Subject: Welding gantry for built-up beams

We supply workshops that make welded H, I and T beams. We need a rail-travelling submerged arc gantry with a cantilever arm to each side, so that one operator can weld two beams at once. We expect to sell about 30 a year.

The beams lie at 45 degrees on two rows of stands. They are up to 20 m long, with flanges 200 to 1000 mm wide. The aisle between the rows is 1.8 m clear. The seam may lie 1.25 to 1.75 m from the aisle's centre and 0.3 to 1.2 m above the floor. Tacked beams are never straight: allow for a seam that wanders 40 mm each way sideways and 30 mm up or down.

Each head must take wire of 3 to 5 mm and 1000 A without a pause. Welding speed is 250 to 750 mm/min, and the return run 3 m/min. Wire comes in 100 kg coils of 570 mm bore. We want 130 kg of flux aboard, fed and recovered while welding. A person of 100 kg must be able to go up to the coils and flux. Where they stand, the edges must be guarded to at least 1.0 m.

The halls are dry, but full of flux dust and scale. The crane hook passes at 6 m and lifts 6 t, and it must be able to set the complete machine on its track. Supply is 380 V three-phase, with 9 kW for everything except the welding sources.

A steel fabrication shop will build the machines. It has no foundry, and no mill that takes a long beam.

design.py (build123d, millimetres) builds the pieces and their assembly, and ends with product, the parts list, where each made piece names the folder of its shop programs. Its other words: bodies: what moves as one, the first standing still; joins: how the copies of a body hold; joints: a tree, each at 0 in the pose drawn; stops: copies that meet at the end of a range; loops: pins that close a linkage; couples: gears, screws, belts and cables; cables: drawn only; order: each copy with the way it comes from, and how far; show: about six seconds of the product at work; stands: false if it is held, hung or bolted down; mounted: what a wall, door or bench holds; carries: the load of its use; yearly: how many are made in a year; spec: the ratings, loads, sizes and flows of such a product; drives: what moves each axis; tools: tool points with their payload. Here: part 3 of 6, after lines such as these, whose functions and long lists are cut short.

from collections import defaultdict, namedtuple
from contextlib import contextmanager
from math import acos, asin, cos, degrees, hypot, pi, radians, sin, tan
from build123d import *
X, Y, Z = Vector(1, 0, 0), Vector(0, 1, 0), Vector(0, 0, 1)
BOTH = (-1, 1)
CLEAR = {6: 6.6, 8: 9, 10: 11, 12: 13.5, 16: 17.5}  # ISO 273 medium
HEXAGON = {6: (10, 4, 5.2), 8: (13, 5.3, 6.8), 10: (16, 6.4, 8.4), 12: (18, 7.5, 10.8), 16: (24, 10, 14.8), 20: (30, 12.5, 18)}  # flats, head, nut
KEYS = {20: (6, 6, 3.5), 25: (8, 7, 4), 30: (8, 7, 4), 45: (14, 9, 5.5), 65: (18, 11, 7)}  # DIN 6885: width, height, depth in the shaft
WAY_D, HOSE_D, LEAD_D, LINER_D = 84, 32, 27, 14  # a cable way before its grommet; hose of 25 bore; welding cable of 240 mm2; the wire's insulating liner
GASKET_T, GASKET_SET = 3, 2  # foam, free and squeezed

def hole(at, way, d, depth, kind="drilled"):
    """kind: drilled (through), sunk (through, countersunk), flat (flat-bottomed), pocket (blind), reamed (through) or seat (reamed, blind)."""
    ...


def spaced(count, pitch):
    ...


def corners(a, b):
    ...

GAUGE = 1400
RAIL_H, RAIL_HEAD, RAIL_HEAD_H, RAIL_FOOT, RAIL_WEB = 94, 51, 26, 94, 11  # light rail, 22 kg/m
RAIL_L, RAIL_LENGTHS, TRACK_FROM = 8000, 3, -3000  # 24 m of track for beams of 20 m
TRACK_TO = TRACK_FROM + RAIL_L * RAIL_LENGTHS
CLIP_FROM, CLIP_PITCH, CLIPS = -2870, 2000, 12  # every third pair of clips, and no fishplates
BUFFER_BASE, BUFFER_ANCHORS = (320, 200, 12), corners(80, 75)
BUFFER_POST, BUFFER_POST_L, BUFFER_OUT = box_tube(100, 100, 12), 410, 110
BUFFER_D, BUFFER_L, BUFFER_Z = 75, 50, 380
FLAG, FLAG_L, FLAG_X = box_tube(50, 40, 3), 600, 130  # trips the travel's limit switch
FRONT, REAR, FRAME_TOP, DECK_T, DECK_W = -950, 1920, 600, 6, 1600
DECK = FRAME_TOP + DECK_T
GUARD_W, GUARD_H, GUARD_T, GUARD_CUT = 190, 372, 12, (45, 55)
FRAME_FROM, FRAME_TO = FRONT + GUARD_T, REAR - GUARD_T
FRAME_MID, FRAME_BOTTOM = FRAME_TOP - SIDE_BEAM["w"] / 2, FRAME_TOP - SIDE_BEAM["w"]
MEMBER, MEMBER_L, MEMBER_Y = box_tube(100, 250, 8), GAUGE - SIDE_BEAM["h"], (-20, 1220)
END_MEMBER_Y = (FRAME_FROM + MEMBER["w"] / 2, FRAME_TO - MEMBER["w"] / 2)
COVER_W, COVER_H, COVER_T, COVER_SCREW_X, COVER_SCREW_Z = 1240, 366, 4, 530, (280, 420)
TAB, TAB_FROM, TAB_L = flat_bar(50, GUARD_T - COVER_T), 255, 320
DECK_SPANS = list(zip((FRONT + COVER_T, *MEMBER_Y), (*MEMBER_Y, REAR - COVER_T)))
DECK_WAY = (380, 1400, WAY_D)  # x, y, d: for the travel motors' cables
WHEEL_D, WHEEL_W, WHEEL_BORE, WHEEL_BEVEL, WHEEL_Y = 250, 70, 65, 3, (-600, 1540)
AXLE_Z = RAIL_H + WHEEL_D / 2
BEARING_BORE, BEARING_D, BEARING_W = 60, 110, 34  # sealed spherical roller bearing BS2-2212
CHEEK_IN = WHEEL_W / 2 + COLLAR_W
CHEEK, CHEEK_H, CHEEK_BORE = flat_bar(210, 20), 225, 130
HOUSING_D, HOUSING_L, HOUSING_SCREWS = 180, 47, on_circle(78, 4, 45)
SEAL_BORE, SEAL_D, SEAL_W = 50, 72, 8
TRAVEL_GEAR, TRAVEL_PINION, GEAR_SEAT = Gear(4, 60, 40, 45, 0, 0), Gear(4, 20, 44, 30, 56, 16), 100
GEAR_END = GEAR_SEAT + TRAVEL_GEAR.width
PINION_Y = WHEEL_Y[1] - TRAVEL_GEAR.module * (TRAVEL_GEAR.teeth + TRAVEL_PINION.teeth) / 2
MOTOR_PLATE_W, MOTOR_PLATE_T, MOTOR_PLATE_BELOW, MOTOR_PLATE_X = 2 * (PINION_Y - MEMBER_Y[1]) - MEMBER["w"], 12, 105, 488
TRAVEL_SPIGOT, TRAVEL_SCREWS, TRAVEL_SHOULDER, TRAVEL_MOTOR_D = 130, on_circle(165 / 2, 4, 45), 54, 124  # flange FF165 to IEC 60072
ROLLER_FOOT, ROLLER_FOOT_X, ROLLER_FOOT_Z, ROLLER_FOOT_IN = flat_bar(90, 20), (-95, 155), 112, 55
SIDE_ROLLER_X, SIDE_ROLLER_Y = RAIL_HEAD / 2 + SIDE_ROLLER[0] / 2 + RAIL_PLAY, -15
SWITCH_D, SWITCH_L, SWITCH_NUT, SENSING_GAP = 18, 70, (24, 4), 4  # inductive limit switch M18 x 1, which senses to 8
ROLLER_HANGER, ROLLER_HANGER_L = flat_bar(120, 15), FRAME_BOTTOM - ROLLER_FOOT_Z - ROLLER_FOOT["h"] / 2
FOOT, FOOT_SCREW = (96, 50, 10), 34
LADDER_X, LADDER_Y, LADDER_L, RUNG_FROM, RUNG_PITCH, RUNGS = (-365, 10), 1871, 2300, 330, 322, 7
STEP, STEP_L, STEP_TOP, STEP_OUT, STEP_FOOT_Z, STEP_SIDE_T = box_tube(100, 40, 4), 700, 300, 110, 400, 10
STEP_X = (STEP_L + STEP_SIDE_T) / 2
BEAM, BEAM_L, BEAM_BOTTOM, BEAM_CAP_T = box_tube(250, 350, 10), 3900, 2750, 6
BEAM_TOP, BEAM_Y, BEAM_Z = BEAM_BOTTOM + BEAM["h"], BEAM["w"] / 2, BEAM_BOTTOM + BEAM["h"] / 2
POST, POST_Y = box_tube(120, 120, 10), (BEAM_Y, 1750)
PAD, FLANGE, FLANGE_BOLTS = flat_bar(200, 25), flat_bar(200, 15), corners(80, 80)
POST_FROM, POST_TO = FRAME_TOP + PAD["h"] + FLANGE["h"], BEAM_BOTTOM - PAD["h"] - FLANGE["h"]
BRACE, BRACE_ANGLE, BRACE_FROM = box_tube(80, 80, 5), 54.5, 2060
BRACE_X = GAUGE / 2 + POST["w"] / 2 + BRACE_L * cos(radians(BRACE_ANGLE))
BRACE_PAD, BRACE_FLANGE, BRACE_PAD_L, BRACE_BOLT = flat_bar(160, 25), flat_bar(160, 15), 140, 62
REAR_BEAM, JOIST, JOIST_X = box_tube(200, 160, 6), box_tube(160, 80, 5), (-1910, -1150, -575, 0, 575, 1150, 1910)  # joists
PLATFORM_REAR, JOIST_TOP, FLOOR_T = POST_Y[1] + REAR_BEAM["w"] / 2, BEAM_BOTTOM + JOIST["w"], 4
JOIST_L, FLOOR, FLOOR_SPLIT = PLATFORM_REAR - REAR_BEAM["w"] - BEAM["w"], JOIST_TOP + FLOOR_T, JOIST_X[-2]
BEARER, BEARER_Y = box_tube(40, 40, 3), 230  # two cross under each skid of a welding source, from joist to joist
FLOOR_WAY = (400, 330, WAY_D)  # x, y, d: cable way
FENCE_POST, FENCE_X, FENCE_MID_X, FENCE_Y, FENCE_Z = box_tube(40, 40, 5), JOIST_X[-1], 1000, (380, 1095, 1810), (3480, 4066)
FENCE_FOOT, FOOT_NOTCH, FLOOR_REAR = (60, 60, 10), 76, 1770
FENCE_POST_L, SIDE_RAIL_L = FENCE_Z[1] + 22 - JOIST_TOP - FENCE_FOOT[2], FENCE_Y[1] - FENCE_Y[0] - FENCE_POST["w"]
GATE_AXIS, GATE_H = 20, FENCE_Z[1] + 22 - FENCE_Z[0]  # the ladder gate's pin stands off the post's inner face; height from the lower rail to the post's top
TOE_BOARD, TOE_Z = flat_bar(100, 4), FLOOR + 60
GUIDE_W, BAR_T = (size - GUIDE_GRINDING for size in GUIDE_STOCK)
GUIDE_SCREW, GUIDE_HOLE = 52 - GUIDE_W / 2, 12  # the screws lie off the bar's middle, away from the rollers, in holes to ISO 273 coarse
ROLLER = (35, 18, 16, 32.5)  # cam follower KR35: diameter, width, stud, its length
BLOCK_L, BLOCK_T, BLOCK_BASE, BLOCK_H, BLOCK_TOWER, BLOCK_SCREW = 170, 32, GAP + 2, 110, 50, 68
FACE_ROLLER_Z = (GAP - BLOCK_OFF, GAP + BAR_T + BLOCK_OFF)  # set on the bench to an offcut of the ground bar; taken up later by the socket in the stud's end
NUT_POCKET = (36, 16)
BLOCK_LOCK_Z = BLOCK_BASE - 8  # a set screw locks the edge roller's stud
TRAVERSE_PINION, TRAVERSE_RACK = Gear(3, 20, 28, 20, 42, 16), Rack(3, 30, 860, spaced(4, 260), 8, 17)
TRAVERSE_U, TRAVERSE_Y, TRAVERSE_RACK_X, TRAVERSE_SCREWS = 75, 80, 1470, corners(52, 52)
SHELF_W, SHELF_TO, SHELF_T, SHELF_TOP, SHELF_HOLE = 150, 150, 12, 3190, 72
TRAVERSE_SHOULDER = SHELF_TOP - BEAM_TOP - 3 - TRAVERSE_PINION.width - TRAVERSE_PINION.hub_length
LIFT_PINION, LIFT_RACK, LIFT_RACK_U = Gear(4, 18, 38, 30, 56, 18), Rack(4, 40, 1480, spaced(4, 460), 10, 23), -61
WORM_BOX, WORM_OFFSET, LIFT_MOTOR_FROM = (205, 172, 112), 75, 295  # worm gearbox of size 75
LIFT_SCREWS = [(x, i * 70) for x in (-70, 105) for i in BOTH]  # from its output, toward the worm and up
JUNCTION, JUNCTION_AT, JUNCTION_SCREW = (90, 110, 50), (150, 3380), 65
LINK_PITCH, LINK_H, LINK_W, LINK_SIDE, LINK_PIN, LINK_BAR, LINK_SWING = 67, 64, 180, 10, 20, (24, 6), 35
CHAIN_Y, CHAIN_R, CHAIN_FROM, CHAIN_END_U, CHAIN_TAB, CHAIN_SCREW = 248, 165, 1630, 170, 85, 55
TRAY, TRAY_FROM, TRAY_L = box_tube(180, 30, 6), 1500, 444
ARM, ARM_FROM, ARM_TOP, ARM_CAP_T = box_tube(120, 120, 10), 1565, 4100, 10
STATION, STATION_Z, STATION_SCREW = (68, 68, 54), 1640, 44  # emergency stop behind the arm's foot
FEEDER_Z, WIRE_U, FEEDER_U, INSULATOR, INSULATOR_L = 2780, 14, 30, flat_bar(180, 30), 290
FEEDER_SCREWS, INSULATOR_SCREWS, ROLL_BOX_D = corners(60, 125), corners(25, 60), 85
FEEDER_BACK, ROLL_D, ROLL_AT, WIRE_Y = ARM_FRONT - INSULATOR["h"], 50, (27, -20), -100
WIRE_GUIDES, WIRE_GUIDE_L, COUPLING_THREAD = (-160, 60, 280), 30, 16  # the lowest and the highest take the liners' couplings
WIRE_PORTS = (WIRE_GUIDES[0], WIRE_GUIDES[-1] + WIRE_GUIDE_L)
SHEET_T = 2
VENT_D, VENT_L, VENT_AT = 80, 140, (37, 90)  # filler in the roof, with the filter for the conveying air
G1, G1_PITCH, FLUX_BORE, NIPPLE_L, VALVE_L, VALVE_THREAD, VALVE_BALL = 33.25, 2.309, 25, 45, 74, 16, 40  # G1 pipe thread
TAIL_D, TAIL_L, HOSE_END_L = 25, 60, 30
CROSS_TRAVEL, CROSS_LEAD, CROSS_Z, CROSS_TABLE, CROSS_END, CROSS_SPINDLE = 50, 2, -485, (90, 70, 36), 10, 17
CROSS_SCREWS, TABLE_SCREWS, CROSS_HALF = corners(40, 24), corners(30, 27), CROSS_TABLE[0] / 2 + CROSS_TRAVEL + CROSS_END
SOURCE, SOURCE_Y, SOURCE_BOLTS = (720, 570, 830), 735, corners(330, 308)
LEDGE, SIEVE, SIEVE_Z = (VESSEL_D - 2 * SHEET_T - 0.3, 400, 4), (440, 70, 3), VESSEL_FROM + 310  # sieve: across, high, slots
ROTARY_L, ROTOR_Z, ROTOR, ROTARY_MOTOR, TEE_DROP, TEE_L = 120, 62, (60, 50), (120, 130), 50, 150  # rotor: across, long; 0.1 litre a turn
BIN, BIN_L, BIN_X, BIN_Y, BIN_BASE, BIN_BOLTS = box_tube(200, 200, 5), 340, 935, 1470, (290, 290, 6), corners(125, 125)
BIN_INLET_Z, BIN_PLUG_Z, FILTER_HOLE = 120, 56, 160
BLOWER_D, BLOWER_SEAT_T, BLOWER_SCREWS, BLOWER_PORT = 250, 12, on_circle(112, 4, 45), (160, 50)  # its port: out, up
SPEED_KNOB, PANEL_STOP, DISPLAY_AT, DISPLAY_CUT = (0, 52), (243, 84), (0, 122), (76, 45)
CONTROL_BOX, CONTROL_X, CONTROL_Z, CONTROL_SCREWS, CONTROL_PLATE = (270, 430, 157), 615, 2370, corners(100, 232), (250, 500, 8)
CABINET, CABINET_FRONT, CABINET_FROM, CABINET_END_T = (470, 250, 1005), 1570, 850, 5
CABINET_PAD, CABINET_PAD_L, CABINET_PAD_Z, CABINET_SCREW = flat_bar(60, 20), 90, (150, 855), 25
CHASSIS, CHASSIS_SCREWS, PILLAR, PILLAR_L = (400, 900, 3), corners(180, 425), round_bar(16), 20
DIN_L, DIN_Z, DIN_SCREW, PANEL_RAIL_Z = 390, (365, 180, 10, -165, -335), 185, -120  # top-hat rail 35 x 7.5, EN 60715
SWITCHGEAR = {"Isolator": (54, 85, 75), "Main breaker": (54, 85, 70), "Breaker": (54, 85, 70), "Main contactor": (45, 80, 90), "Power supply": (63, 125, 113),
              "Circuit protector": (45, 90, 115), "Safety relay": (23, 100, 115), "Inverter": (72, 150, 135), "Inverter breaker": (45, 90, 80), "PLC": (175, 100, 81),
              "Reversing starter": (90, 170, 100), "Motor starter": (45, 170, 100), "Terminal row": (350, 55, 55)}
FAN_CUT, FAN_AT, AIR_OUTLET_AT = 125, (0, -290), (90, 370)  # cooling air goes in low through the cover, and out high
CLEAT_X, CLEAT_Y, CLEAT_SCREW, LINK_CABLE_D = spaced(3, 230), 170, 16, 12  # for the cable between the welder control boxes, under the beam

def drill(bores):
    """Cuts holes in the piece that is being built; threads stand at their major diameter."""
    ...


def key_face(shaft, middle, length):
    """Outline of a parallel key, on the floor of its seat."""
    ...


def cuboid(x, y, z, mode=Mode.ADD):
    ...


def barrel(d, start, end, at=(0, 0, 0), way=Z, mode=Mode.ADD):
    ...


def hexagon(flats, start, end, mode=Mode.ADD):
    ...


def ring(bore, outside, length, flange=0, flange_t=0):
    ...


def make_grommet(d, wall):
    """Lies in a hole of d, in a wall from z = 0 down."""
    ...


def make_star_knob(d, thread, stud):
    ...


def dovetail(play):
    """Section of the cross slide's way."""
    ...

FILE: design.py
def make_cross_base():
    """Its table slides along x, and it stands on z = 0."""
    half = CROSS_TABLE[1] / 2
    with BuildPart() as base:
        cuboid((-CROSS_HALF, CROSS_HALF), (-half, half), (0, 14))
        extrude(dovetail(0), CROSS_HALF, both=True)
        cuboid((CROSS_END - CROSS_HALF, CROSS_HALF - CROSS_END), (-9, 9), (8, 24), Mode.SUBTRACT)
        for i in BOTH:
            cuboid(sorted((i * CROSS_HALF, i * (CROSS_HALF - CROSS_END))), (-half, half), (0, CROSS_TABLE[2] - 2))
        barrel(10.05, -CROSS_HALF, CROSS_HALF, (0, 0, CROSS_SPINDLE), X, Mode.SUBTRACT)
        drill([hole((x, y, 0), Z, 8, 12) for x, y in CROSS_SCREWS])
    return base.part


def make_cross_table():
    length, width, top = CROSS_TABLE
    with BuildPart() as table:
        cuboid((-length / 2, length / 2), (-width / 2, width / 2), (14.03, top))
        extrude(dovetail(0.05), length / 2, both=True, mode=Mode.SUBTRACT)
        cuboid((-12, 12), (-8, 8), (9, 25))  # the spindle's nut
        barrel(10.05, -12, 12, (0, 0, CROSS_SPINDLE), X, Mode.SUBTRACT)
        drill([hole((x, y, top), -Z, 6, 12) for x, y in TABLE_SCREWS])
    return table.part


def make_cross_wheel():
    """The spindle with its collar, dial and hand wheel, along z."""
    with BuildPart() as wheel:
        add(make_star_knob(50, 10, 2 * CROSS_HALF + 0.1))
        barrel(30, 0, 10)
        barrel(16, -2 * CROSS_HALF - 6, -2 * CROSS_HALF - 0.1)
    return wheel.part


def make_rail():
    half = [(RAIL_FOOT / 2, 0), (RAIL_FOOT / 2, 8), (RAIL_WEB / 2, 18), (RAIL_WEB / 2, RAIL_H - RAIL_HEAD_H - 5), (RAIL_HEAD / 2, RAIL_H - RAIL_HEAD_H), (RAIL_HEAD / 2, RAIL_H)]
    with BuildPart() as rail:
        with BuildSketch(Plane.XZ) as profile:
            Polygon(*half, *[(-x, z) for x, z in half[::-1]], align=None)
            fillet(profile.vertices().group_by(Axis.Y)[-1], 7)
        extrude(amount=-RAIL_L)
    return rail.part


def make_rail_clip():
    with BuildPart() as clip:
        with BuildSketch(Plane.XZ):
            Polygon((RAIL_FOOT / 2 + 0.2, 0), (104, 0), (104, 14), (92, 22), (30, 22), (30, 12.12), (RAIL_FOOT / 2 + 0.2, 8), align=None)
        extrude(amount=32, both=True)
        barrel(16, 22, 44, (74, 0, 0))  # anchor bolt and nut
        with BuildSketch(Plane.XY.offset(22)), Locations((74, 0)):
            RegularPolygon(HEXAGON[16][0] / 2, 6, major_radius=False)
        extrude(amount=HEXAGON[16][2])
    return clip.part


def make_rubber_buffer():
    with BuildPart() as buffer:
        barrel(BUFFER_D, 0, BUFFER_L)
        fillet(buffer.edges().sort_by(Axis.Z)[-1], 10)
        barrel(12, -16, 0)
    return buffer.part


def make_limit_switch():
    with BuildPart() as switch:
        barrel(SWITCH_D, 0, SWITCH_L - 8)
        barrel(12, SWITCH_L - 8, SWITCH_L)
    return switch.part


def add_motor(plane, d, length, box=(56, 35)):
    """A finned brake motor with its fan cowl along the plane's z, and its terminal box on the plane's x."""
    with BuildSketch(plane) as fins:
        Circle(d / 2 - 7)
        with PolarLocations(d / 2 - 6, 16):
            Rectangle(12, 4)
    extrude(fins.sketch, 0.66 * length)
    barrel(d, 0.66 * length, length - 8, plane.origin, plane.z_dir)
    barrel(d - 16, length - 8, length, plane.origin, plane.z_dir)
    add(Solid.make_box(box[1] + 12, box[0], 80, Plane(plane.from_local_coords((d / 2 - 12, -box[0] / 2, 15)), plane.x_dir, plane.z_dir)))


def make_travel_gear_motor():
    with BuildPart() as motor:
        barrel(200, -12, 0)
        barrel(TRAVEL_SPIGOT, 0, 4)
        barrel(90, 4, TRAVEL_SHOULDER - 6)
        barrel(140, -150, -12)
        add_motor(Plane((0, 0, -150), x_dir=X, z_dir=-Z), TRAVEL_MOTOR_D, 240, (80, 45))
        barrel(TRAVEL_PINION.bore + 10.1, -41, TRAVEL_SHOULDER, mode=Mode.SUBTRACT)
        drill([hole((x, y, 0), -Z, CLEAR[10], 12) for x, y in TRAVEL_SCREWS])
    return motor.part


def make_traverse_gear_motor():
    with BuildPart() as motor:
        with BuildSketch():
            RectangleRounded(130, 130, 12)
        extrude(amount=-10)
        barrel(SHELF_HOLE - 1, 0, 4)
        barrel(52, 4, TRAVERSE_SHOULDER - 5)
        barrel(110, -110, -10)
        add_motor(Plane((0, 0, -110), x_dir=X, z_dir=-Z), 112, 190)
        barrel(TRAVERSE_PINION.bore + 10.1, -41, TRAVERSE_SHOULDER, mode=Mode.SUBTRACT)
        drill([hole((x, y, 0), -Z, CLEAR[8], 10) for x, y in TRAVERSE_SCREWS])
    return motor.part

def make_lift_gear_motor():
    """About the middle of its output; the worm stands on +x, the motor above it on +y."""
    width, height, depth = WORM_BOX
    worm = (WORM_OFFSET, 0, 0)
    with BuildPart() as motor:
        with BuildSketch():
            with Locations(((width - height) / 2, 0)):
                RectangleRounded(width, height, 12)
        extrude(amount=depth / 2, both=True)
        barrel(96, height / 2 - 6, LIFT_MOTOR_FROM - 60, worm, Y)
        barrel(128, LIFT_MOTOR_FROM - 60, LIFT_MOTOR_FROM, worm, Y)
        add_motor(Plane((WORM_OFFSET, LIFT_MOTOR_FROM, 0), x_dir=X, z_dir=Y), 120, 240)
        barrel(LIFT_PINION.bore + 10.1, -depth / 2, depth / 2, mode=Mode.SUBTRACT)
        drill([hole((x, y, depth / 2), -Z, CLEAR[10], depth) for x, y in LIFT_SCREWS])
    return motor.part


def make_output_shaft(gear, shoulder, inside=40):
    """A gear motor's shaft with its key, from the mounting face."""
    length = gear.hub_length + gear.width
    with BuildPart() as shaft:
        barrel(gear.bore + 10, -inside, shoulder)
        barrel(gear.bore - 0.02, shoulder, shoulder + length - 1)
        extrude(key_face(gear.bore, shoulder + length / 2, length - 8), KEYS[gear.bore][1])
    return shaft.part


def eared_box(size, screw, ear=4):
    with BuildSketch() as outline:
        RectangleRounded(size[0], size[1], 6)
    extrude(outline.sketch, size[2])
    cuboid((-10, 10), (-screw - 9, screw + 9), (0, ear))
    drill([hole((0, i * screw, ear), -Z, CLEAR[6], ear) for i in BOTH])


def make_junction_box():
    with BuildPart() as box:
        eared_box(JUNCTION, JUNCTION_SCREW)
    return box.part


def make_stop_station():
    with BuildPart() as station:
        eared_box(STATION, STATION_SCREW)
    return station.part


def make_stop_station_head():
    with BuildPart() as head:
        barrel(24, STATION[2], STATION[2] + 18)
        barrel(40, STATION[2] + 18, STATION[2] + 32)
        fillet(head.edges().sort_by(Axis.Z)[-1], 6)
    return head.part


def link_end(outer, way):
    """One end of a chain link at the origin, running on along `way`: the outer cheeks have the holes, the inner ones the pins."""
    edge, cheek = LINK_W / 2, LINK_SIDE / 2 - 0.1
    with BuildSketch(Plane.XZ) as side:
        Circle(LINK_H / 2)
        with Locations((way * LINK_PITCH / 4, 0)):
            Rectangle(LINK_PITCH / 2, LINK_H)
        if outer:
            Circle(LINK_PIN / 2 + 0.1, mode=Mode.SUBTRACT)
    with BuildPart() as end:
        for i in BOTH:
            extrude(side.sketch.moved(Pos(0, i * (edge - (cheek if outer else LINK_SIDE)), 0)), cheek, dir=Y * i)
            if not outer:
                barrel(LINK_PIN, edge - LINK_SIDE, edge, way=Y * i)
    return end.part


def link_middle():
    """The full-thickness middle of a link's sides, between the room for its neighbours."""
    with BuildSketch(Plane.XZ) as web:
        Rectangle(LINK_PITCH / 2, LINK_H)
        with Locations(*[(i * LINK_PITCH / 2, 0) for i in BOTH]):
            Circle(LINK_H / 2 + 0.3, mode=Mode.SUBTRACT)
    with BuildPart() as middle:
        for i in BOTH:
            extrude(web.sketch.moved(Pos(0, i * (LINK_W / 2 - LINK_SIDE), 0)), LINK_SIDE, dir=Y * i)
    return middle.part


def make_chain_link():
    inside = LINK_W / 2 - LINK_SIDE
    with BuildPart() as link:
        add(link_end(True, 1))
        add(link_end(False, -1).moved(Pos(LINK_PITCH, 0, 0)))
        add(link_middle().moved(Pos(LINK_PITCH / 2, 0, 0)))
        with Locations(*[(LINK_PITCH / 2, 0, i * (LINK_H - LINK_BAR[1]) / 2) for i in BOTH]):
            Box(LINK_BAR[0], 2 * inside, LINK_BAR[1])
    return link.part


def make_chain_end(way):
    """The fixed end bracket (way -1) or the moving one (1)."""
    inside, floor = LINK_W / 2 - LINK_SIDE, sorted((way * LINK_H / 2, way * (LINK_H / 2 - LINK_BAR[1])))
    with BuildPart() as end:
        add(link_end(way > 0, way))
        add(link_middle().moved(Pos(way * LINK_PITCH / 2, 0, 0)))
        cuboid(sorted((way * 22, way * (CHAIN_TAB + 15))), (-inside, inside), floor)
        drill([hole((way * CHAIN_TAB, i * CHAIN_SCREW, floor[0]), Z, CLEAR[6], LINK_BAR[1]) for i in BOTH])
    return end.part


def make_wire_feeder(hand):
    """Roll box, straightener, gearbox, motor and connection box; hand 1 has the motor on -x."""
    with BuildPart() as feeder:
        cuboid((-55, 120), (-ROLL_BOX_D, 0), (-160, 160))
        cuboid((-45, 55), (-ROLL_BOX_D, -10), (160, 300))
        for x, z in ((17, 185), (-17, 220), (17, 255), (-ROLL_AT[0], ROLL_AT[1])):
            barrel(30 if z > 0 else ROLL_D, ROLL_BOX_D, 112, (x, 0, z), -Y)
        for z in WIRE_GUIDES:
            cuboid((-16, 16), (-116, -ROLL_BOX_D + 5), (z, z + WIRE_GUIDE_L))
        barrel(16, 55, 72, (0, -50, 220), X)
        barrel(48, 72, 90, (0, -50, 220), X)
        barrel(168, 10, 130, (-125, 0, -118), -Y)
        barrel(110, 130, 145, (-125, 0, -118), -Y)
        barrel(110, -60, 235, (-122, -72, 0))
        barrel(118, 20, 40, (-122, -72, 0))
        barrel(84, 235, 255, (-122, -72, 0))
        cuboid((-240, -190), (-150, -60), (-215, -50))
        drill([*(hole((FEEDER_U + x, 0, z), -Y, CLEAR[10], ROLL_BOX_D) for x, z in FEEDER_SCREWS), hole((ROLL_AT[0], -ROLL_BOX_D, ROLL_AT[1]), Y, 20.1, 41),
               *(hole((0, WIRE_Y, z), Z, 6, WIRE_GUIDE_L) for z in WIRE_GUIDES), *(hole((0, WIRE_Y, z), Z * -i, 12, COUPLING_THREAD) for z, i in zip(WIRE_PORTS, BOTH))])
        if hand < 0:
            mirror(about=Plane.YZ, mode=Mode.REPLACE)
    return feeder.part


def make_drive_roll():
    with BuildPart() as roll:
        barrel(20, -40, 3)
        barrel(ROLL_D, 3, 27)
        hexagon(19, 27, 37)
    return roll.part


def make_nipple():
    return ring(FLUX_BORE, G1, NIPPLE_L)


def make_valve_body():
    with BuildPart() as body:
        hexagon(40, 0, VALVE_L)
        barrel(46, VALVE_THREAD, VALVE_L - VALVE_THREAD)
        barrel(20, 15, 36, (0, 0, VALVE_L / 2), X)
        barrel(10.1, 0, 36, (0, 0, VALVE_L / 2), X, Mode.SUBTRACT)
        with Locations((0, 0, VALVE_L / 2)):
            Sphere(VALVE_BALL / 2 + 0.05, rotation=(0, 0, 90), mode=Mode.SUBTRACT)
        barrel(FLUX_BORE, 0, VALVE_L, mode=Mode.SUBTRACT)
        for start in (0, VALVE_L - VALVE_THREAD):
            barrel(G1, start, start + VALVE_THREAD, mode=Mode.SUBTRACT)
    return body.part


def make_valve_handle():
    with BuildPart() as handle:
        with Locations((0, 0, VALVE_L / 2)):
            Sphere(VALVE_BALL / 2, rotation=(0, 0, 90))
        barrel(10, 0, 46, (0, 0, VALVE_L / 2), X)
        barrel(FLUX_BORE, 0, VALVE_L, mode=Mode.SUBTRACT)
        cuboid((42, 47), (-10, 10), (VALVE_L / 2 - 10, VALVE_L / 2 + 100))
    return handle.part


def make_hose_tail():
    with BuildPart() as tail:
        barrel(G1, 0.5, VALVE_THREAD)
        hexagon(36, VALVE_THREAD, VALVE_THREAD + 10)
        barrel(TAIL_D, VALVE_THREAD + 10, TAIL_L)
        barrel(21, 0, TAIL_L, mode=Mode.SUBTRACT)
    return tail.part


def make_feed_tee():
    """Air runs through it toward -y, and takes along the flux that the rotary valve lets down."""
    axis = (0, 0, TEE_DROP)
    with BuildPart() as tee:
        barrel(G1, 0.5, TEE_DROP)
        barrel(44, -35, 35, axis, Y)
        barrel(TAIL_D, -TEE_L / 2, TEE_L / 2, axis, Y)
        barrel(20, 0, TEE_DROP, mode=Mode.SUBTRACT)
        barrel(21, -TEE_L / 2, TEE_L / 2, axis, Y, Mode.SUBTRACT)
    return tee.part


def make_rotary_valve():
    """An air lock with its gear motor; flux passes along z."""
    rotor, (out, back) = (0, 0, ROTOR_Z), ROTARY_MOTOR
    with BuildPart() as valve:
        barrel(G1, 0.5, ROTOR_Z)
        barrel(44, ROTOR_Z, ROTARY_L)
        barrel(80, -35, 35, rotor, X)
        barrel(40, -out, -35, rotor, X)
        cuboid((-out - 40, 35 - out), (-45, 40), (ROTOR_Z - 38, ROTOR_Z + 38))
        barrel(84, 40, back, (-out, 0, ROTOR_Z), Y)
        barrel(FLUX_BORE, 0, ROTARY_L, mode=Mode.SUBTRACT)
        barrel(G1, ROTARY_L - VALVE_THREAD, ROTARY_L, mode=Mode.SUBTRACT)
        barrel(ROTOR[0] + 0.2, -ROTOR[1] / 2 - 0.1, ROTOR[1] / 2 + 0.1, rotor, X, Mode.SUBTRACT)
        barrel(16.05, 30 - out, 32, rotor, X, Mode.SUBTRACT)
    return valve.part


def make_valve_rotor():
    across, length = ROTOR
    with BuildPart() as rotor:
        with BuildSketch(Plane.YZ):
            with PolarLocations(0, 3):
                Rectangle(across, 4)
            Circle(across / 2, mode=Mode.INTERSECT)
            Circle(12)
        extrude(amount=length / 2, both=True)
        barrel(16, 31 - ROTARY_MOTOR[0], 31, way=X)
    return rotor.part


def make_slag_sieve():
    """A pan with a wedge-wire floor; one slot in five is drawn."""
    across, high, slot = SIEVE
    with BuildPart() as sieve:
        barrel(across, 0, high)
        barrel(across - 3, 2, high, mode=Mode.SUBTRACT)
        with BuildSketch():
            for y in spaced(15, 25):
                with Locations((0, y)):
                    Rectangle(2 * ((LEDGE[1] / 2 - 5) ** 2 - y ** 2) ** 0.5, slot)
        extrude(amount=2, mode=Mode.SUBTRACT)
    return sieve.part


def make_bin_plug():
    with BuildPart() as plug:
        add(make_grommet(WAY_D, BIN["wall"]))
        barrel(WAY_D, 0, 2)
        cuboid((-20, 20), (-3, 3), (2, 16))  # grip
    return plug.part


def make_hose_end():
    """The length of hose that lies on a tail, with its worm clip; the hose runs on along z."""
    with BuildPart() as end:
        barrel(HOSE_D, -HOSE_END_L, 0)
        barrel(HOSE_D + 2, -20, -11)
        barrel(9, -12, 12, (HOSE_D / 2 + 4, 0, -15.5), Y)
        barrel(TAIL_D, -HOSE_END_L, 0, mode=Mode.SUBTRACT)
    return end.part


def make_hopper_vent():
    with BuildPart() as vent:
        barrel(VENT_D + 0.6, -10, 0)
        barrel(VENT_D + 12, 0, 5)
        barrel(VENT_D - 4, -VENT_L, -10)  # the pleats are drawn plain
        barrel(VENT_D - 36, 5 - VENT_L, 5, mode=Mode.SUBTRACT)
    return vent.part


def make_liner_coupling():
    with BuildPart() as coupling:
        barrel(12, -14, 0)
        hexagon(19, 0, 8)
        barrel(22, 8, 36)
        barrel(6, -14, 10, mode=Mode.SUBTRACT)
        barrel(14.2, 10, 36, mode=Mode.SUBTRACT)
    return coupling.part


def make_cable_lug():
    with BuildPart() as lug:
        cuboid((-18, 18), (-15, 30), (0, 5))
        barrel(28, 24, 70, (0, 0, 14), Y)
        barrel(13, 0, 5, mode=Mode.SUBTRACT)
    return lug.part


def make_beacon_base():
    with BuildPart() as base:
        barrel(92, 0, 45)
        barrel(16, -ARM_CAP_T, 0)
    return base.part


def make_beacon_lens():
    with BuildPart() as lens:
        barrel(90, 45, 210)
        fillet(lens.edges().sort_by(Axis.Z)[-1], 14)
        barrel(82, 45, 195, mode=Mode.SUBTRACT)
    return lens.part


def make_welding_source():
    width, depth, height = SOURCE
    skid, reach = SOURCE_BOLTS[-1]
    with BuildPart() as source:
        cuboid((4 - width / 2, width / 2 - 4), (4 - depth / 2, depth / 2 - 4), (40, height - 75))
        cuboid((-width / 2, width / 2), (-depth / 2, depth / 2), (height - 75, height))
        chamfer(source.edges().group_by(Axis.Z)[-1], 12)
        for i in BOTH:
            cuboid((i * skid - 25, i * skid + 25), (-depth / 2 + 6, depth / 2 - 6), (0, 40))
            cuboid((i * skid - 25, i * skid + 25), (-reach - 22, reach + 22), (0, 5))
            barrel(30, depth / 2 - 4, depth / 2 + 30, (i * 120, 0, 140), Y)  # output studs
            barrel(44, depth / 2 - 4, depth / 2 + 16, (i * 90, 0, 560), Y)
            for z in spaced(6, 60):
                cuboid(sorted((i * (width / 2 - 12), i * width)), (-200, 200), (330 + z, 350 + z), Mode.SUBTRACT)  # louvres
        cuboid((-260, 260), (depth / 2 - 4, depth / 2 + 2), (480, 700))
        drill([hole((x, y, 5), -Z, CLEAR[12], 5) for x, y in SOURCE_BOLTS])
    return source.part


def make_blower():
    with BuildPart() as blower:
        barrel(BLOWER_D, 0, 10)
        barrel(196, 10, 85)
        port = (0, 0, BLOWER_PORT[1])
        barrel(44, 80, BLOWER_PORT[0] - HOSE_END_L - 4, port, Y)
        barrel(TAIL_D, 80, BLOWER_PORT[0], port, Y)
        barrel(21, 80, BLOWER_PORT[0], port, Y, Mode.SUBTRACT)
        add_motor(Plane((0, 0, 85), x_dir=Y, z_dir=Z), 140, 165)
        barrel(190.4, 0, 2, mode=Mode.SUBTRACT)
        barrel(100, 0, 40, mode=Mode.SUBTRACT)
        drill([hole((x, y, 10), -Z, CLEAR[8], 10) for x, y in BLOWER_SCREWS])
    return blower.part


def make_filter():
    with BuildPart() as cartridge:
        barrel(190, 0, 3)  # the blower squeezes this rim to 2
        barrel(FILTER_HOLE - 2, -200, 0)
        barrel(100, -195, 3, mode=Mode.SUBTRACT)
    return cartridge.part


def make_control_box():
    width, height, depth = CONTROL_BOX
    with BuildPart() as box:
        cuboid((-width / 2, width / 2), (-height / 2, height / 2), (0, depth))
        cuboid((-120, 120), (-height / 2 - 30, height / 2 + 30), (0, 3))
        for y in (130, 0):
            cuboid((-120, -25), (y - 40, y + 40), (depth, depth + 12))  # meters
        for x, y, d in ((25, 105, 36), (25, 15, 36), (30, -55, 30), (95, -55, 22), (-70, -140, 28), (0, -140, 28), (70, -140, 28)):
            barrel(d, depth, depth + 20, (x, y, 0))
        drill([hole((x, y, 3), -Z, CLEAR[6], 3) for x, y in CONTROL_SCREWS])
    return box.part


def make_control(head, height, neck=0):
    """The front of a 22 mm lamp, button or knob."""
    with BuildPart() as control:
        barrel(22, -14, 0)
        barrel(29.5, 0, 8 + neck)
        barrel(head, 8 + neck, 8 + neck + height)
        fillet(control.edges().sort_by(Axis.Z)[-1], 2)
    return control.part


def make_contact_block():
    with BuildPart() as block:
        barrel(28, -15, -SHEET_T)
        cuboid((-15, 15), (-20, 20), (-52, -15))
        barrel(22, -15, -SHEET_T, mode=Mode.SUBTRACT)
    return block.part


def make_speed_display():
    width, height = DISPLAY_CUT
    with BuildPart() as display:
        cuboid((-width / 2 - 4, width / 2 + 4), (-height / 2 - 4, height / 2 + 4), (0, 6))
        cuboid((-width / 2, width / 2), (-height / 2, height / 2), (-70, 0))
        cuboid((-32, 32), (-14, 14), (5, 6), Mode.SUBTRACT)
        for i in BOTH:  # sprung barbs behind the panel
            with BuildSketch(Plane.XZ):
                Polygon((i * width / 2, -SHEET_T), (i * (width / 2 + 0.7), -SHEET_T), (i * width / 2, -SHEET_T - 6), align=None)
            extrude(amount=8, both=True)
            cuboid(sorted((i * (width / 2 - 1.2), i * (width / 2 - 3))), (-height / 2, height / 2), (-30, 0), Mode.SUBTRACT)
    return display.part


def make_cable_gland():
    with BuildPart() as gland:
        barrel(25, -13, 0)
        hexagon(32, 0, 7)
        barrel(30, 7, 28)
        barrel(18.2, -13, 28, mode=Mode.SUBTRACT)
    return gland.part


def make_cable_clamp():
    """A P-clip on the plane z = 0, round a cable along x."""
    middle = (0, 0, LINK_CABLE_D / 2 + 2)
    with BuildPart() as clamp:
        barrel(LINK_CABLE_D + 4, -7, 7, middle, X)
        cuboid((-7, 7), (0, CLEAT_SCREW + 7), (0, 2))
        barrel(LINK_CABLE_D, -7, 7, middle, X, Mode.SUBTRACT)
        drill([hole((0, CLEAT_SCREW, 2), -Z, CLEAR[6], 2)])
    return clamp.part


def make_air_filter(depth):
    """A louvred grille that snaps into its cut-out; its filter mat and the fan's wheel are left off."""
    half = FAN_CUT / 2
    with BuildPart() as grille:
        with BuildSketch():
            RectangleRounded(FAN_CUT + 25, FAN_CUT + 25, 6)
        extrude(amount=6)
        with BuildSketch():
            RectangleRounded(FAN_CUT, FAN_CUT, 2)
        extrude(amount=-depth)
        barrel(FAN_CUT - 14, -depth, 2, mode=Mode.SUBTRACT)
        for y in spaced(9, 12):
            cuboid((-55, 55), (y - 3, y + 3), (0, 6), Mode.SUBTRACT)
        for i in BOTH:  # sprung barbs behind the cover
            with BuildSketch(Plane.XZ):
                Polygon((i * half, -SHEET_T), (i * (half + 0.7), -SHEET_T), (i * half, -SHEET_T - 6), align=None)
            extrude(amount=8, both=True)
            cuboid(sorted((i * (half - 1.2), i * (half - 3))), (-half, half), (-20, 0), Mode.SUBTRACT)
    return grille.part


def make_isolator_handle():
    """Its shaft reaches the isolator, and lets the cover off only when that is off."""
    reach = CABINET[1] + GASKET_SET - PILLAR_L - CHASSIS[2] - SWITCHGEAR["Isolator"][2]
    with BuildPart() as handle:
        cuboid((-33, 33), (-33, 33), (0, 8))
        barrel(52, 8, 16)
        cuboid((-7, 7), (-30, 30), (16, 36))
        barrel(22, -12, 0)
        cuboid((-3, 3), (-3, 3), (-reach, -12))
    return handle.part


def make_din_rail():
    half = [(13.5, 0), (13.5, 6.5), (17.5, 6.5), (17.5, 7.5), (12.5, 7.5), (12.5, 1)]
    with BuildPart() as rail:
        with BuildSketch(Plane.YZ):
            Polygon(*half, *[(-y, z) for y, z in half[::-1]], align=None)
        extrude(amount=DIN_L / 2, both=True)
        drill([hole((i * DIN_SCREW, 0, 1), -Z, CLEAR[6], 1) for i in BOTH])
    return rail.part


def make_switchgear(name):
    """A stepped case whose foot clips round the lips of a top-hat rail."""
    width, height, depth = SWITCHGEAR[name]
    across = (-width / 2, width / 2)
    with BuildPart() as unit:
        cuboid(across, (-height / 2, height / 2), (3, 0.7 * depth))
        cuboid(across, (-0.3 * height, 0.3 * height), (0.7 * depth, depth))
        cuboid(across, (-15, 15), (3, 6.5), Mode.SUBTRACT)
        cuboid(across, (-17.5, 17.5), (6.5, 7.5), Mode.SUBTRACT)
    return unit.part


# ================================================================ where each copy stands, and the order in which it goes in
PLACES, BODIES, JOINS, ORDER, JOINTS, STOPS, COUPLES, LOOPS, DRIVES, MOUNTED = defaultdict(list), defaultdict(list), [], [], [], [], [], [], [], []
SCREW_NORMS = {"Socket screw": "ISO4762", "Button screw": "ISO7380", "Sunk screw": "ISO10642", "Set screw": "ISO4026", "Bolt": "ISO4017"}
open_steps = [ORDER]


def at(origin, x=None, y=None, z=None):
    """A place from its origin and two of its axes, or its z alone."""
    if x is None and y is None:
        return Plane(origin, z_dir=Z if z is None else z, x_dir=X if z is None or abs(z.X) < 0.9 else Y).location
    return Plane(origin, x_dir=y.cross(z) if x is None else x, z_dir=x.cross(y) if z is None else z).location


def listed(vector):
    return [round(v, 4) + 0.0 for v in Vector(vector)]


def step(names, come, travel, via=None):
    way = {"path": [listed(Vector(come) * travel), listed(via)]} if via else {"from": listed(come), "travel": travel}
    open_steps[-1].append({"put": list(names), **(way if open_steps[-1] else {})})


def join(kind, names, partners):
    """Each copy with its partner; a single partner serves them all."""
    partners = [partners] if isinstance(partners, str) else partners
    JOINS.extend([name, partners[k * len(partners) // len(names)], kind] for k, name in enumerate(names))


def place(body, piece, places):
    """Sets copies of a piece on a body, and gives their names."""
    places = [places] if isinstance(places, Location) else list(places)
    names = [f"{piece}-{len(PLACES[piece]) + k + 1}" for k in range(len(places))]
    PLACES[piece] += places
    BODIES[body] += names
    return names


def put(body, piece, places, come=None, travel=60, singly=False, via=None, **joins):
    """Places copies and fits them; unless a way is named, each comes along its own z, and `via` leads on from there into the open."""
    names = place(body, piece, places)
    ways = defaultdict(list)
    for name, location in zip(names, PLACES[piece][-len(names):]):
        ways[tuple(listed(come or location.z_axis.direction)), singly and name].append(name)
    for (way, _), together in ways.items():
        step(together, way, travel, via)
    for kind, partners in joins.items():
        for partner in partners if isinstance(partners, tuple) else (partners,):
            join(kind, names, partner)
    return names


def screws(body, kind, d, length, frames, points, travel=None, via=None):
    """Screws at points (x, y, z) of each frame, with their heads toward the frame's +z."""
    # Screws on drives, guides and heads are set with thread-locking compound; washers under heads on steel are left off
    frames = [frames] if isinstance(frames, Location) else frames
    return put(body, f"{kind} M{d}x{length}", [frame * Pos(*point) for frame in frames for point in points], travel=travel or length + 2, via=via)


def raised(points, z):
    return [(x, y, z) for x, y in points]


@contextmanager
def group(name, come, travel, via=None):
    """What is put inside is built aside, and then goes in as one."""
    open_steps.append([])
    yield
    ORDER.append({"group": name, "steps": open_steps.pop()})
    step(["@" + name], come, travel, via)


def joint(name, kind, on, origin, axis, **more):
    JOINTS.append({"name": name, "type": kind, "on": on, "moves": name, "at": listed(origin), "axis": listed(axis), **more})


def stop(name, value, *between):
    STOPS.append({"joint": name, "at": value, "between": list(between)})


def fit_drive(body, rotor, kind, gear, shoulder, case_at, shaft_at):
    """A gear motor with its pinion; gives the names of case, shaft and pinion."""
    unit = place(body, f"{kind} gear motor", case_at) + place(rotor, f"{kind} motor shaft", shaft_at)
    step(unit, Z, 60)
    pinion_at = shaft_at * Pos(0, 0, shoulder)
    pinion = put(rotor, f"{kind} pinion", pinion_at, travel=gear.width + gear.hub_length + 2)
    screws(rotor, "Set screw", 8, 10, pinion_at * at((-gear.bore / 2, 0, gear.hub_length / 2), z=-X), [(0, 0, 10)])
    joint(rotor, "hinge", body, shaft_at.position, shaft_at.z_axis.direction)
    return unit + pinion


def meshed(rack_at, gear, centre, axis):
    """The place of a pinion whose teeth stand in the gaps of a rack."""
    rack = Plane(rack_at)
    turn = (Vector(centre) - rack.origin).dot(rack.x_dir) / (gear.module * gear.teeth / 2)
    return at(centre, x=rack.x_dir * -sin(turn) - rack.y_dir * cos(turn), z=axis)


def rack_couple(slide, rotor, way, rack_at, gear, axis, rack, pinion):
    """way: how the pinion's centre moves along the rack as the slide runs."""
    ratio = degrees(way.dot(axis.cross(Plane(rack_at).y_dir)) / (gear.module * gear.teeth / 2))
    COUPLES.append({"follows": rotor, "drive": slide, "ratio": round(ratio, 5), "between": [pinion, rack]})


def fit_valve(body, name, outlet):
    """A ball valve under the nipple at `outlet`; gives the place of what screws into it."""
    seat = outlet * Pos(0, 0, NIPPLE_L - VALVE_THREAD)
    valve = place(body, "Valve body", seat) + place(name, "Valve handle", seat)
    step(valve, -Z, 20)
    joint(name, "hinge", body, (seat * Pos(0, 0, VALVE_L / 2)).position, seat.x_axis.direction, range=[0, 90], holds_by=valve)
    return seat * Pos(0, 0, VALVE_L - VALVE_THREAD)


def fit_hose_end(body, tail, tip_at):
    put(body, "Hose end", tip_at, travel=HOSE_END_L + 2, clamp=tail)


def fit_switches(body, places, travel, nut_z, piece="Limit switch"):
    """Switches with their lock nuts; nut_z is where a nut seats along its switch, negative if it comes from the sensing end."""
    put(body, piece, places, travel=travel)
    put(body, "Switch nut", [switch * at((0, 0, abs(nut_z)), z=Z if nut_z > 0 else -Z) for switch in places], travel=-nut_z + 1 if nut_z < 0 else SWITCH_L - nut_z + 1)


def fit_caps(posts, places, piece="Tube cap"):
    put("carriage", piece, places, travel=16, press=posts)


def lay_track():
    for k in range(RAIL_LENGTHS):
        MOUNTED.extend(put("track", "Rail", [at((s * GAUGE / 2, TRACK_FROM + k * RAIL_L, 0)) for s in BOTH], singly=True))
    clips = [at((s * GAUGE / 2, CLIP_FROM + k * CLIP_PITCH, 0), x=X * i, z=Z) for k in range(CLIPS) for s, i in corners(1, 1)]
    rails = [f"Rail-{2 * int((clip.position.Y - TRACK_FROM) // RAIL_L) + 1 + (clip.position.X > 0)}" for clip in clips]
    put("track", "Rail clip", clips, clamp=rails)
    for y, way in ((TRACK_FROM, 1), (TRACK_TO, -1)):
        for s in BOTH:
            foot = at((s * GAUGE / 2, y - way * BUFFER_OUT, 0), y=Y * way, z=Z)
            with group(f"buffer {len(PLACES['Buffer base']) + 1}", Z, 60):
                base = put("track", "Buffer base", foot * Pos(0, 0, BUFFER_BASE[2] / 2))
                put("track", "Buffer post", foot * Pos(0, 0, BUFFER_BASE[2]), weld=base)
                if s < 0:
                    put("track", "Limit flag", foot * Pos(-FLAG_X, -50, BUFFER_BASE[2] + FLAG["w"] / 2), weld=base)
                put("track", "Rubber buffer", foot * at((0, BUFFER_POST["h"] / 2, BUFFER_Z), z=Y), travel=20)
            MOUNTED.extend(base)


def fit_wheel(s, y, driven):
    body = f"{'rear' if driven else 'front'} {'left' if s < 0 else 'right'} wheel"
    hub = at((s * GAUGE / 2, y, AXLE_Z), x=-Y, z=X * -s)
    wheel = put(body, "Wheel", hub, -Z, WHEEL_D)
    with group(body + " axle", X * -s, 150):
        axle = put(body, "Drive axle" if driven else "Axle", hub)
        put(body, "Wheel key", hub, -Y, 15, press=axle)
    join("press", axle, wheel)
    put(body, "Axle spacer", hub * Pos(0, 0, -CHEEK_IN), X * s)
    for i in BOTH:
        seat = at((s * GAUGE / 2 + i * CHEEK_IN, y, AXLE_Z), x=Y, z=X * i)
        inner, outer = place(body, "Bearing inner ring", seat), place("carriage", "Bearing outer ring", seat)
        step(inner + outer, X * i, 105)
        join("press", inner, axle)
        sealed = driven and i == -s
        with group(f"{body} housing {'inside' if i == -s else 'outside'}", X * i, 105):
            housing = put("carriage", "Bearing housing", seat)
            put("carriage", "Shaft seal" if sealed else "End cap", seat * Pos(0, 0, HOUSING_L - SEAL_W), travel=12, press=housing)
        screws("carriage", "Socket screw", 10, 30, seat, raised(HOUSING_SCREWS, BEARING_W), 50, Z * -300)
    joint(body, "hinge", "carriage", hub.position, -X)
    COUPLES.append({"follows": body, "drive": "carriage", "between": [wheel[0], "Rail-1" if s < 0 else "Rail-2"], "friction": True})  # the machine's weight presses it on
    if driven:
        put(body, "Gear key", hub, -Y, 12, press=axle)
        gear = put(body, "Travel gear", hub * Pos(0, 0, GEAR_SEAT), travel=50)
        put(body, "Circlip", hub * Pos(0, 0, GEAR_END + 0.05), travel=10)
        rotor, face = body.replace("wheel", "pinion"), at((s * MOTOR_PLATE_X, PINION_Y, AXLE_Z), x=Z, z=X * s)
        with group(body + " drive", X * -s, 118):
            drive = fit_drive("carriage", rotor, "Travel", TRAVEL_PINION, TRAVEL_SHOULDER, face, face * Rot(0, 0, 180 / TRAVEL_PINION.teeth))
        screws("carriage", "Socket screw", 10, 25, face * Rot(180, 0, 0), raised(TRAVEL_SCREWS, 12), MOTOR_PLATE_X - 20, Z * -300)
        COUPLES.append({"follows": rotor, "drive": body, "ratio": s * TRAVEL_GEAR.teeth / TRAVEL_PINION.teeth, "between": [drive[2], gear[0]]})


def build_carriage():
    c = "carriage"
    with group("carriage", Z, 300):
        beams = put(c, "Side beam", [at((s * GAUGE / 2, FRAME_FROM, FRAME_MID)) for s in BOTH], singly=True)
        ends = [put(c, piece, at((0, y, FRAME_MID)), Z, 260, weld=tuple(beams))[0] for piece, y in zip(("Front member", "Rear member"), END_MEMBER_Y)]
        members = put(c, "Cross member", [at((0, y, FRAME_MID)) for y in MEMBER_Y], Z, 260, weld=tuple(beams))
        put(c, "Wheel cheek", [at((s * GAUGE / 2 + i * (CHEEK_IN + CHEEK["h"] / 2), y, AXLE_Z), x=Y, z=Z) for s in BOTH for y in WHEEL_Y for i in BOTH], -Z, weld=beams)
        put(c, "Motor plate", [at((s * (MOTOR_PLATE_X + MOTOR_PLATE_T / 2), PINION_Y, AXLE_Z), x=Y, y=Z) for s in BOTH], Y, weld=members[1])
        feet = []
        for end, y, way in zip(ends, (FRAME_FROM, FRAME_TO), BOTH):
            feet.append(at((-GAUGE / 2, y - way * ROLLER_FOOT_IN, ROLLER_FOOT_Z), x=X * way, z=-Z))
            hanger = put(c, "Roller hanger", at((-GAUGE / 2, y - way * (ROLLER_FOOT_IN + (ROLLER_FOOT["w"] - ROLLER_HANGER["h"]) / 2), FRAME_BOTTOM - ROLLER_HANGER_L)), -Z, weld=beams[0])
            put(c, "Roller foot", feet[-1], weld=hanger)
            put(c, "Corner guard", [at((s * COVER_W / 2, y + way * GUARD_T / 2, FRAME_TOP - GUARD_H), x=X * s, y=Z) for s in BOTH], Y * way, weld=beams)
            put(c, "Cover tab", [at((s * COVER_SCREW_X, y + way * TAB["h"] / 2, TAB_FROM)) for s in BOTH], Y * way, weld=end)
            put(c, "Step pad", at((0, y + way * TAB["h"] / 2, STEP_FOOT_Z), y=Z, z=Y * way), weld=end)
        put(c, "Post pad", [at((s * GAUGE / 2, y, FRAME_TOP + PAD["h"] / 2)) for s in BOTH for y in POST_Y], weld=beams)
        for piece, span, bearers in zip(("Front deck", "Middle deck", "Rear deck"), DECK_SPANS, zip([ends[0], *members], [*members, ends[1]])):
            deck = put(c, piece, at((0, sum(span) / 2, FRAME_TOP + DECK_T / 2)), weld=(*beams, *bearers))
        put(c, "Deck grommet", at((*DECK_WAY[:2], DECK)), travel=12, snap=deck)
        for s in BOTH:
            for y in WHEEL_Y:
                fit_wheel(s, y, y == WHEEL_Y[1])
        for foot in feet:
            rollers = [foot * Pos(i * SIDE_ROLLER_X, SIDE_ROLLER_Y, ROLLER_FOOT["h"] / 2) for i in BOTH]
            put(c, "Side roller", rollers, travel=45)
            put(c, "Thin nut M20", [roller * at((0, 0, -ROLLER_FOOT["h"]), z=-Z) for roller in rollers], travel=25)
            down = ROLLER_FOOT_Z - BUFFER_BASE[2] - FLAG["w"] - SENSING_GAP
            fit_switches(c, [foot * at((FLAG_X, SIDE_ROLLER_Y, down), z=-Z)], 60, down + ROLLER_FOOT["h"] / 2)
        for y, way in zip((FRONT, REAR), BOTH):
            put(c, "End cover", at((0, y - way * COVER_T / 2, DECK - COVER_H / 2), y=Z, z=Y * way))
            screws(c, "Button screw", 6, 10, at((0, y, 0), y=Z, z=Y * way), [(i * COVER_SCREW_X, z, 0) for i in BOTH for z in COVER_SCREW_Z])
            step_feet = [at((s * STEP_X, y + way * FOOT[2], STEP_FOOT_Z), y=Z, z=Y * way) for s in BOTH]
            with group(f"{'front' if way < 0 else 'rear'} step", Y * way, 60):
                tread = put(c, "Step tread", at((0, y + way * STEP_OUT, STEP_TOP - STEP["h"] / 2)))
                sides = put(c, "Step side", [foot * at((0, 0, 0), x=Z, y=Y) for foot in step_feet], Y * way, weld=tread)
                put(c, "Rail foot", [foot * Pos(0, 0, -FOOT[2] / 2) for foot in step_feet], Y * -way, weld=sides)
            screws(c, "Socket screw", 8, 30, step_feet, [(i * FOOT_SCREW, 0, 0) for i in BOTH])
    reach = BUFFER_OUT - BUFFER_POST["h"] / 2 - BUFFER_L
    travel = [TRACK_FROM - reach - FRONT, TRACK_TO + reach - REAR]
    JOINTS.insert(0, {"name": c, "type": "slide", "on": "track", "moves": c, "at": [-GAUGE / 2, 0, RAIL_H], "axis": listed(Y), "range": travel, "lifts_off": True})
    stop(c, travel[0], "Corner guard-1", "Rubber buffer-1")
    stop(c, travel[1], "Corner guard-3", "Rubber buffer-3")
    # Two motors drive, and one is named; the force is what the two wheels' grip gives, and the speed is at 100 Hz
    DRIVES.append({"joint": c, "by": ["Travel gear motor-1", "Travel motor shaft-1"], "rated": 3000, "peak": 4000, "speed": 50, "brake": True})


def raise_frame():
    c, slope = "carriage", radians(BRACE_ANGLE)
    stands = [(s, y) for s in BOTH for y in POST_Y]
    for k, (s, y) in enumerate(stands):
        x = s * GAUGE / 2
        with group(f"post {k + 1}", Z, 60):
            post = put(c, "Post", at((x, y, POST_FROM)))
            put(c, "Post flange", at((x, y, POST_FROM - FLANGE["h"] / 2)), -Z, weld=post)
            top = put(c, "Post flange", at((x, y, POST_TO + FLANGE["h"] / 2)), weld=post)
            put(c, "Gusset", [at((x, y + i * POST["h"] / 2, POST_TO), x=Y * i, y=-Z) for i in BOTH], -Z, weld=(post, top))
            brace = put(c, "Brace", at((x + s * POST["w"] / 2, y, BRACE_FROM), x=Vector(s * sin(slope), 0, -cos(slope)), z=Vector(s * cos(slope), 0, sin(slope))), X * s, weld=post)
            put(c, "Brace flange", at((s * BRACE_X, y, POST_TO + FLANGE["h"] / 2)), weld=brace)
            if y == POST_Y[0]:
                put(c, "Control plate", at((s * CONTROL_X, y - (POST["h"] + CONTROL_PLATE[2]) / 2, CONTROL_Z), y=Z, z=-Y), weld=post)
            elif s > 0:
                put(c, "Cabinet pad", [at((x - (POST["w"] + CABINET_PAD["h"]) / 2, y, CABINET_FROM + z), x=Y, z=-X) for z in CABINET_PAD_Z], weld=post)
        screws(c, "Bolt", 16, 35, at((x, y, POST_FROM)), raised(FLANGE_BOLTS, 0))
    with group("platform", Z, 60):
        beam = put(c, "Crossbeam", at((0, BEAM_Y, BEAM_Z)))
        put(c, "Beam cap", [at((s * (BEAM_L - BEAM_CAP_T) / 2, BEAM_Y, BEAM_Z), y=Z, z=X * s) for s in BOTH], weld=beam)
        joists = put(c, "Joist", [at((x, BEAM["w"], BEAM_BOTTOM + JOIST["w"] / 2)) for x in JOIST_X], Y, weld=beam)
        rear = put(c, "Rear beam", at((0, POST_Y[1], BEAM_BOTTOM + REAR_BEAM["h"] / 2)), Y, weld=tuple(joists))
        for s in BOTH:
            for k, piece in ((1, "Short bearer"), (2, "Long bearer")):
                put(c, piece, [at((s * (JOIST_X[3 + k] + JOIST_X[4 + k]) / 2, SOURCE_Y + i * BEARER_Y, JOIST_TOP - BEARER["h"] / 2)) for i in BOTH],
                    weld=(joists[3 + s * k], joists[3 + s * (k + 1)]))
        for y, bearer in zip(POST_Y, beam + rear):
            put(c, "Post pad", [at((s * GAUGE / 2, y, BEAM_BOTTOM - PAD["h"] / 2)) for s in BOTH], -Z, weld=bearer)
            put(c, "Brace pad", [at((s * BRACE_X, y, BEAM_BOTTOM - PAD["h"] / 2)) for s in BOTH], -Z, weld=bearer)
        put(c, "Chain tray", [at((s * TRAY_FROM, CHAIN_Y, BEAM_TOP + TRAY["h"] / 2), x=X * s, z=Z) for s in BOTH], weld=beam)
        for s, gap, size in zip(BOTH, LADDER_X, ("Short", "Long")):
            inner, _ = (put(c, piece, at((s * x, (BEAM["w"] + FLOOR_REAR) / 2, FLOOR - FLOOR_T / 2), x=X * s, y=Y), Y, 40, weld=(rear, *(joists[3 + s * k] for k in under)))
                            for piece, x, under in (("Inner floor", FLOOR_SPLIT / 2, (0, 1, 2)), ("Outer floor", (FLOOR_SPLIT + BEAM_L / 2) / 2, (2, 3))))
            half, board = FENCE_POST["w"] / 2, (FENCE_POST["w"] + TOE_BOARD["h"]) / 2
            spots = [at((x, y, JOIST_TOP + FENCE_FOOT[2])) for x, y in (*((s * FENCE_X, y) for y in FENCE_Y), (s * FENCE_MID_X, FENCE_Y[2]), (gap, FENCE_Y[2]))]
            feet = put(c, "Fence foot", [spot * Pos(0, 0, -FENCE_FOOT[2] / 2) for spot in spots], weld=[joists[3 + 3 * s]] * 2 + rear * 3)
            posts = put(c, "Fence post", spots, weld=feet)
            for k in (0, 1):
                put(c, "Side rail", [at((s * FENCE_X, FENCE_Y[k] + half, z), z=Y) for z in FENCE_Z], X * s, weld=(posts[k], posts[k + 1]))
            for k, rail, x in ((2, "Outer rear rail", s * FENCE_MID_X), (3, size + " rear rail", gap)):
                put(c, rail, [at((x + s * half, FENCE_Y[2], z), z=X * s) for z in FENCE_Z], Y, weld=(posts[k], posts[k + 1]))
            toe = put(c, "Side toe board", at((s * (FENCE_X - board), FENCE_Y[0] - half, TOE_Z), x=Z, z=Y), X * -s, weld=tuple(posts[:3]))
            put(c, size + " toe board", at((gap - s * half, FENCE_Y[2] - board, TOE_Z), x=Z, z=X * s), -Y, weld=(*posts[3:], toe))
            fit_caps(posts, [spot * Pos(0, 0, FENCE_POST_L) for spot in spots], "Fence cap")
            put(c, "Floor grommet", at((s * FLOOR_WAY[0], FLOOR_WAY[1], FLOOR)), travel=12, snap=inner)
        gate_at = at((LADDER_X[1], FENCE_Y[2] - FENCE_POST["w"] / 2, FENCE_Z[0]))
        gate = place(c, "Gate hinge", gate_at) + place("ladder gate", "Gate leaf", gate_at)
        step(gate, -Y, 60)
        join("weld", gate[:1], posts[4])  # the right post of the ladder gap
        joint("ladder gate", "hinge", c, (gate_at * Pos(0, -GATE_AXIS, 0)).position, Z, range=[0, 90], holds_by=gate)
    screws(c, "Bolt", 16, 35, [at((s * GAUGE / 2, y, POST_TO), z=-Z) for s, y in stands], raised(FLANGE_BOLTS, 0))
    screws(c, "Bolt", 12, 35, [at((s * BRACE_X, y, POST_TO), z=-Z) for s, y in stands], [(0, i * BRACE_BOLT, 0) for i in BOTH])


def fit_roller_block(body, block_at, name):
    with group(name, block_at.z_axis.direction, 30):
        put(body, "Roller block", block_at)
        put(body, "Edge follower", block_at * Pos(BLOCK_TOWER / 2, 0, BLOCK_BASE), travel=35)
        put(body, "Cam follower", [block_at * at((-BLOCK_TOWER / 2, -BLOCK_T / 2, z), z=-Y) for z in FACE_ROLLER_Z], travel=35)
        put(body, "Thin nut M16", [block_at * at((-BLOCK_TOWER / 2, BLOCK_T / 2 - NUT_POCKET[1], z), z=Y) for z in FACE_ROLLER_Z], travel=20)
        screws(body, "Set screw", 6, 8, block_at * at((BLOCK_TOWER / 2, ROLLER[2] / 2, BLOCK_LOCK_Z), z=Y), [(0, 0, 8)])
    screws(body, "Socket screw", 12, 65, block_at, [(i * BLOCK_SCREW, 0, BLOCK_BASE) for i in BOTH])


def fit_stop(body, piece, length, screw, stop_at, spots=((0, 0),)):
    block = put(body, piece, stop_at, travel=10)
    screws(body, "Socket screw", *screw, stop_at, raised(spots, length))
    return block[0]

def fit_guide(body, kind, tube, bed_at, bar_at, fixings):
    """A guide bar on its bed of resin putty; the screws are drawn tight once that has set."""
    put(body, kind + " bed", bed_at, -bed_at.y_axis.direction, glue=tube)
    put(body, kind + " guide", bar_at, -bed_at.y_axis.direction)
    screws(body, "Socket screw", 10, 35, bed_at * at((-GUIDE_SCREW, -BAR_T, 0), x=Z, z=-Y), [(z, 0, 0) for z in fixings])
